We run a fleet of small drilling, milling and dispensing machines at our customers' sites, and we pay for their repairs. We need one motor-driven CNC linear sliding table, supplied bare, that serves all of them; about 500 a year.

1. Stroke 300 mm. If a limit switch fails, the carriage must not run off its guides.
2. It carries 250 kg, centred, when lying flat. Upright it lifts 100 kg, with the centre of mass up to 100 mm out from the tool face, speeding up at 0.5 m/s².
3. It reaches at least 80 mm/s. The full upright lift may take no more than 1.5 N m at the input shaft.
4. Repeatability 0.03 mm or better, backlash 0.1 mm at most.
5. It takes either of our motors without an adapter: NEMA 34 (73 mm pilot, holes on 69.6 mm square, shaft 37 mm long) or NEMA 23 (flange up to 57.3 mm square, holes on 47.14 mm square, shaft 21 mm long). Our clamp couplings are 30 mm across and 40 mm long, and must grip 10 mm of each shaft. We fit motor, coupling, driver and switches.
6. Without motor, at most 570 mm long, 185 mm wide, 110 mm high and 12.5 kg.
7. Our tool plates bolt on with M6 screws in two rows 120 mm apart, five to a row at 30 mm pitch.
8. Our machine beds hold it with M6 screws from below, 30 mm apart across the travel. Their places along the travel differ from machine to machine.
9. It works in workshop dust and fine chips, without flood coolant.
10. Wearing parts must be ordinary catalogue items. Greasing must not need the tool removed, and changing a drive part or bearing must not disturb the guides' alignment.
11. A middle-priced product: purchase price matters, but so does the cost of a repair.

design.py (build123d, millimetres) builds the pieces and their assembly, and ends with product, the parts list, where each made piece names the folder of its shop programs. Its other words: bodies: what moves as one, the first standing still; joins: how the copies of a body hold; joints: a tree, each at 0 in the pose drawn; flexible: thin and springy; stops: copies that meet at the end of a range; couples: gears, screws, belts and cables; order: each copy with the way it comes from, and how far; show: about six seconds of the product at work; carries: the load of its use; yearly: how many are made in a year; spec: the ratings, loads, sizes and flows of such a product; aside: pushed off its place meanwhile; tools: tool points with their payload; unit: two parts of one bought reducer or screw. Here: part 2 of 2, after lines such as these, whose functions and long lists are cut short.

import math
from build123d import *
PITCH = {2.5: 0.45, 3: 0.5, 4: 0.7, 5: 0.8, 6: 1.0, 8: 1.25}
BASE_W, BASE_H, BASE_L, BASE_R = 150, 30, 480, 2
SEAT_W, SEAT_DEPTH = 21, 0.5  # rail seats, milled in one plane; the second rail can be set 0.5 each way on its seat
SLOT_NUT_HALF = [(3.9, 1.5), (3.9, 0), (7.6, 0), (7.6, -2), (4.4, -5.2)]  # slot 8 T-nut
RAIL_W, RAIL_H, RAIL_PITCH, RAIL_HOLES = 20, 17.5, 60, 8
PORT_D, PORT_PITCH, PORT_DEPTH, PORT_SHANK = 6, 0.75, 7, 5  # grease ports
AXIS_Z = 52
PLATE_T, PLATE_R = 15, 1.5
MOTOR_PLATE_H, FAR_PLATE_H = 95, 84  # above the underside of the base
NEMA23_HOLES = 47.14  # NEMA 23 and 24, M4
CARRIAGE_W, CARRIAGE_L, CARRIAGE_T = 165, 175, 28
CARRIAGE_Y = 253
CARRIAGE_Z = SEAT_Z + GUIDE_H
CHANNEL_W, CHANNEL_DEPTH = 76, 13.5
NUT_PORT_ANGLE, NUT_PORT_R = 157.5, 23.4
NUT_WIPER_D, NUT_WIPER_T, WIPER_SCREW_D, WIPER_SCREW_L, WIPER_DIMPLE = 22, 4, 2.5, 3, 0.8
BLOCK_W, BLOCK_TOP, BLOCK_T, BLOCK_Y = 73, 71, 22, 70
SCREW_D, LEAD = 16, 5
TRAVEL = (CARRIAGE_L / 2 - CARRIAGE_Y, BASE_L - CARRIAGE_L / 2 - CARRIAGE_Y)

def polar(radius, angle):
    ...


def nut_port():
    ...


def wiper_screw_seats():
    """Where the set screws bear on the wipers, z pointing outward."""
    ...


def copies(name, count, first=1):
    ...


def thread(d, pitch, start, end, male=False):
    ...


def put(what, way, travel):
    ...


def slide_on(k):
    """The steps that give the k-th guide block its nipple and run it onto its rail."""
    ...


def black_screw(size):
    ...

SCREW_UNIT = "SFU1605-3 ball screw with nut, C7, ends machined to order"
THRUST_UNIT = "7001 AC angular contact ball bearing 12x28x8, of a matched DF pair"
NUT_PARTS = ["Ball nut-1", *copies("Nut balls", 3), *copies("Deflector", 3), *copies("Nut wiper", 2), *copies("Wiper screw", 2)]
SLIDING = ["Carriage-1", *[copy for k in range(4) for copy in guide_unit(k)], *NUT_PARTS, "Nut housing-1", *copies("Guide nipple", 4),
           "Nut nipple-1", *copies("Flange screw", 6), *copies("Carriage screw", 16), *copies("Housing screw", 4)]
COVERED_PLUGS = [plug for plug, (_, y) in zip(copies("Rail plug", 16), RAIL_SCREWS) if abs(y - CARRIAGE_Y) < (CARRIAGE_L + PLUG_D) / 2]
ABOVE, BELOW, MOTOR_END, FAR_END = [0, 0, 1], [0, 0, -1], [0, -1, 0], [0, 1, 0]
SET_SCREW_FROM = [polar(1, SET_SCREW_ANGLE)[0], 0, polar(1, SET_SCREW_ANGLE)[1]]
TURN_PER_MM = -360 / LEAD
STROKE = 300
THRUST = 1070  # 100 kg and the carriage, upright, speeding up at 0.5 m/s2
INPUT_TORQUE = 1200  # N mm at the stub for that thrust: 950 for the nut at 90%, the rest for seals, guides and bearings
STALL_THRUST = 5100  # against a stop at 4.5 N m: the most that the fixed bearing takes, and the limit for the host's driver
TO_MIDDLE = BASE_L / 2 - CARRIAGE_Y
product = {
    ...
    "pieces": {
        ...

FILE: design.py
        "Ball nut": {"bought": SCREW_UNIT, "material": "case-hardening steel 16MnCr5", "finish": "steel", "grams": 175,
                     "threads": [thread(PORT_D, PITCH[PORT_D], nut_port().position, (nut_port() * Pos(0, 0, -PORT_DEPTH)).position)]
                     + [thread(WIPER_SCREW_D, PITCH[WIPER_SCREW_D], seat.position, (seat * Pos(0, 0, WIPER_SCREW_L)).position) for seat in wiper_screw_seats()]},
        "Nut balls": {"bought": SCREW_UNIT, "material": "bearing steel 100Cr6", "finish": "steel", "grams": 2},
        "Deflector": {"bought": SCREW_UNIT, "material": "acetal (POM)", "finish": "orange plastic", "grams": 0.4},
        "Nut wiper": {"bought": SCREW_UNIT, "material": "PA6", "finish": "black plastic", "grams": 0.6},
        "Wiper screw": {"bought": SCREW_UNIT, "material": "steel", "finish": "blackened steel", "grams": 0.1,
                        "threads": [thread(WIPER_SCREW_D, PITCH[WIPER_SCREW_D], (0, 0, 0), (0, 0, -WIPER_SCREW_L), male=True)]},
        "Thrust bearing outer ring": {"bought": THRUST_UNIT, "material": "bearing steel 100Cr6", "finish": "steel", "grams": 15},
        "Thrust bearing inner ring": {"bought": THRUST_UNIT, "material": "bearing steel 100Cr6", "finish": "steel", "grams": 6},
        "Far bearing outer ring": {"bought": "BEARING 6200"},
        "Far bearing inner ring": {"bought": "BEARING 6200"},
        "Lip seal": {"bought": "shaft lip seal 16x24x3 NBR", "material": "rubber NBR", "finish": "black rubber", "grams": 1.3},
        "Circlip": {"bought": "DIN 471 circlip 10x1", "material": "spring steel", "finish": "blackened steel", "grams": 0.4, "flexible": True},
        "Rail slot nut": {"bought": "T-slot nut M5, 30 series, slot 8", "material": "steel", "finish": "zinc steel", "grams": 9,
                          "threads": [thread(5, PITCH[5], (0, 0, SLOT_NUT_HALF[0][1]), (0, 0, SLOT_NUT_HALF[-1][1]))]},
        "Block slot nut": {"bought": "T-slot nut M6, 30 series, slot 8", "material": "steel", "finish": "zinc steel", "grams": 9,
                           "threads": [thread(6, PITCH[6], (0, 0, SLOT_NUT_HALF[0][1]), (0, 0, SLOT_NUT_HALF[-1][1]))]},
        "Plate screw": black_screw("M8x20"),
        "Rail screw": black_screw("M5x16"),
        "Block screw": black_screw("M6x40"),
        "Retainer screw": black_screw("M3x10"),
        "Flange screw": black_screw("M5x20"),
        "Carriage screw": black_screw("M5x25"),
        "Housing screw": black_screw("M5x16"),
        "Set screw": {"bought": "ISO4026 M4x4"},
        "Plate dowel": {"bought": "ISO2338 3x10"},
        "Block dowel": {"bought": "ISO2338 6x14"},
    },
    "bodies": {
        "frame": ["Base-1"],
        "screw": ["Ball screw-1", *copies("Spacer", 2), *copies("Thrust bearing inner ring", 2), "Locknut-1", "Lock pad-1", "Set screw-1",
                  "Far bearing inner ring-1", "Circlip-1"],
        "carriage": SLIDING,
    },
    "joins": [
        *[[pin, "Base-1", "press"] for pin in copies("Plate dowel", 4)],
        *[[pin, "Bearing block-1", "press"] for pin in copies("Block dowel", 2)],
        *[[plug, f"Rail-{k // RAIL_HOLES + 1}", "press"] for k, plug in enumerate(copies("Rail plug", 16))],
        ["Lip seal-1", "Bearing block-1", "press"],
        ["Lip seal-2", "Retainer-1", "press"],
        ["Far bearing inner ring-1", "Ball screw-1", "press"],
        ["Circlip-1", "Ball screw-1", "snap"],  # spread with pliers and let go into its groove
    ],
    "joints": [
        {"name": "travel", "type": "slide", "on": "frame", "moves": "carriage", "at": [0, CARRIAGE_Y, AXIS_Z], "axis": FAR_END, "range": list(TRAVEL)},
        {"name": "screw", "type": "hinge", "on": "frame", "moves": "screw", "at": [0, BLOCK_Y, AXIS_Z], "axis": FAR_END,
         "range": sorted(end * TURN_PER_MM for end in TRAVEL)},
    ],
    "couples": [{"follows": "travel", "drive": "screw", "ratio": 1 / TURN_PER_MM, "between": ["Ball nut-1", "Ball screw-1"], "unit": True}],
    "stops": [
        {"joint": "travel", "at": TRAVEL[0], "between": ["Carriage-1", "Motor plate-1"]},
        {"joint": "travel", "at": TRAVEL[1], "between": ["Carriage-1", "Far plate-1"]},
    ],
    # A bare axis: motor, coupling, driver, switches and cables belong to the host machine, so it has no drives and no supply rail.
    # The ball screw doesn't lock itself: upright, with 100 kg, the motor needs a brake of 2.2 N m for a threefold hold.
    "tools": [{"on": "Carriage-1", "at": [0, CARRIAGE_Y, CARRIAGE_Z + CARRIAGE_T], "payload_kg": 250}],
    "carries": [{"on": ["Carriage-1"], "newtons": 2450}],
    # Dowels and pilots put both bearings and the motor on one axis. The nut is set to that axis once the carriage is on.
    "order": [
        {"put": ["Base-1"]},
        put(copies("Rail slot nut", 16), MOTOR_END, BASE_L),
        put(copies("Block slot nut", 2), MOTOR_END, 90),
        put(copies("Plate dowel", 2), MOTOR_END, 15),
        put(copies("Plate dowel", 2, 3), FAR_END, 15),
        # The master rail is pushed against the datum shoulder, and clamped to it while its screws go in.
        {"put": ["Rail-2"], "path": [[(SEAT_W - RAIL_W) / 2, 0, 0], [0, 0, 20]]},
        put(copies("Rail screw", RAIL_HOLES, RAIL_HOLES + 1), ABOVE, 30),
        *slide_on(3),
        *slide_on(2),
        # A dial gauge rides on a block of the master rail; by it the second rail is set parallel within 0.02, screw by screw.
        put("Rail-1", ABOVE, 20),
        put(copies("Rail screw", RAIL_HOLES), ABOVE, 30),
        *slide_on(0),
        *slide_on(1),
        {"group": "retainer", "steps": [{"put": ["Retainer-1"]}, put("Lip seal-2", FAR_END, 10)]},
        {"group": "fixed bearing", "steps": [
            {"put": ["Bearing block-1"]},
            put(copies("Block dowel", 2), BELOW, 15),
            put("Lip seal-1", MOTOR_END, 30),
            put(["Thrust bearing outer ring-2", "Thrust bearing inner ring-2"], MOTOR_END, 30),
            put(["Thrust bearing outer ring-1", "Thrust bearing inner ring-1"], MOTOR_END, 30),
            put("@retainer", MOTOR_END, 15),
            put(copies("Retainer screw", 4), MOTOR_END, 20),
        ]},
        {"group": "spindle", "steps": [
            {"put": ["Ball screw-1", *NUT_PARTS]},
            put("Nut nipple-1", [-polar(1, NUT_PORT_ANGLE)[0], 0, polar(1, NUT_PORT_ANGLE)[1]], 15),
            put("Nut housing-1", MOTOR_END, 280),
            put(copies("Flange screw", 6), FAR_END, 220),  # run in, and left loose enough for the nut to float
            put("Spacer-1", MOTOR_END, 60),
            put("@fixed bearing", MOTOR_END, 60),
            put("Spacer-2", MOTOR_END, 40),
            put(["Locknut-1", "Lock pad-1"], MOTOR_END, 35),
            put("Set screw-1", SET_SCREW_FROM, 40),
            put(["Far bearing outer ring-1", "Far bearing inner ring-1"], FAR_END, 20),
            put("Circlip-1", FAR_END, 10),
        ]},
        put("@spindle", ABOVE, 50),
        put(copies("Block screw", 2), ABOVE, 60),
        put("Far plate-1", FAR_END, 25),
        put(copies("Plate screw", 3, 4), FAR_END, 35),
        put("Motor plate-1", MOTOR_END, 25),
        put(copies("Plate screw", 3), MOTOR_END, 35),
        put("Carriage-1", ABOVE, 40),
        put(copies("Carriage screw", 16), ABOVE, 45),
        # The housing is free across its seat, so the screw centres it before it is fastened.
        put(copies("Housing screw", 4), ABOVE, 35),
        # The carriage is wound against the motor plate by hand, so that the balls centre the nut beside the fixed bearing.
        # There the flange screws are tightened crosswise, through the channel, with a long bit.
        # The plugs go in once the carriage has run its whole travel with even drag, the last of them with it at the motor end.
        put([plug for plug in copies("Rail plug", 16) if plug not in COVERED_PLUGS], ABOVE, 10),
        put(COVERED_PLUGS, ABOVE, 10) | {"aside": {copy: [0, LEAD * math.ceil(TRAVEL[0] / LEAD), 0] for copy in SLIDING}},
    ],
    "show": [
        {"move": {"screw": (TO_MIDDLE + STROKE / 2) * TURN_PER_MM}, "seconds": 1.5},
        {"move": {"screw": (TO_MIDDLE - STROKE / 2) * TURN_PER_MM}, "seconds": 3},
        {"move": {"screw": 0}, "seconds": 1.7},
    ],
    "spec": {
        "size": [CARRIAGE_W, BASE_L + 2 * PLATE_T, MOTOR_PLATE_H],
        "grams": 11000,
        "mates": [["Motor plate-1", "NEMA 34"], ["Motor plate-1", f"holes {NEMA23_HOLES}"]],
        "loads": [{"on": "Carriage-1", "newtons": 2450, "way": BELOW}, *[{"on": "Carriage-1", "newtons": THRUST, "way": way} for way in (MOTOR_END, FAR_END)],
                  *[{"on": plate, "newtons": STALL_THRUST, "way": way, "at": [0, y, (CARRIAGE_Z + CHANNEL_DEPTH + FAR_PLATE_H) / 2]}
                    for plate, way, y in (("Motor plate-1", MOTOR_END, 0), ("Far plate-1", FAR_END, BASE_L))]],
        "work": [{"drive": "screw", "by": "motor", "out": "travel", "travel": STROKE, "newtons": THRUST, "rated": INPUT_TORQUE}],
    },
}
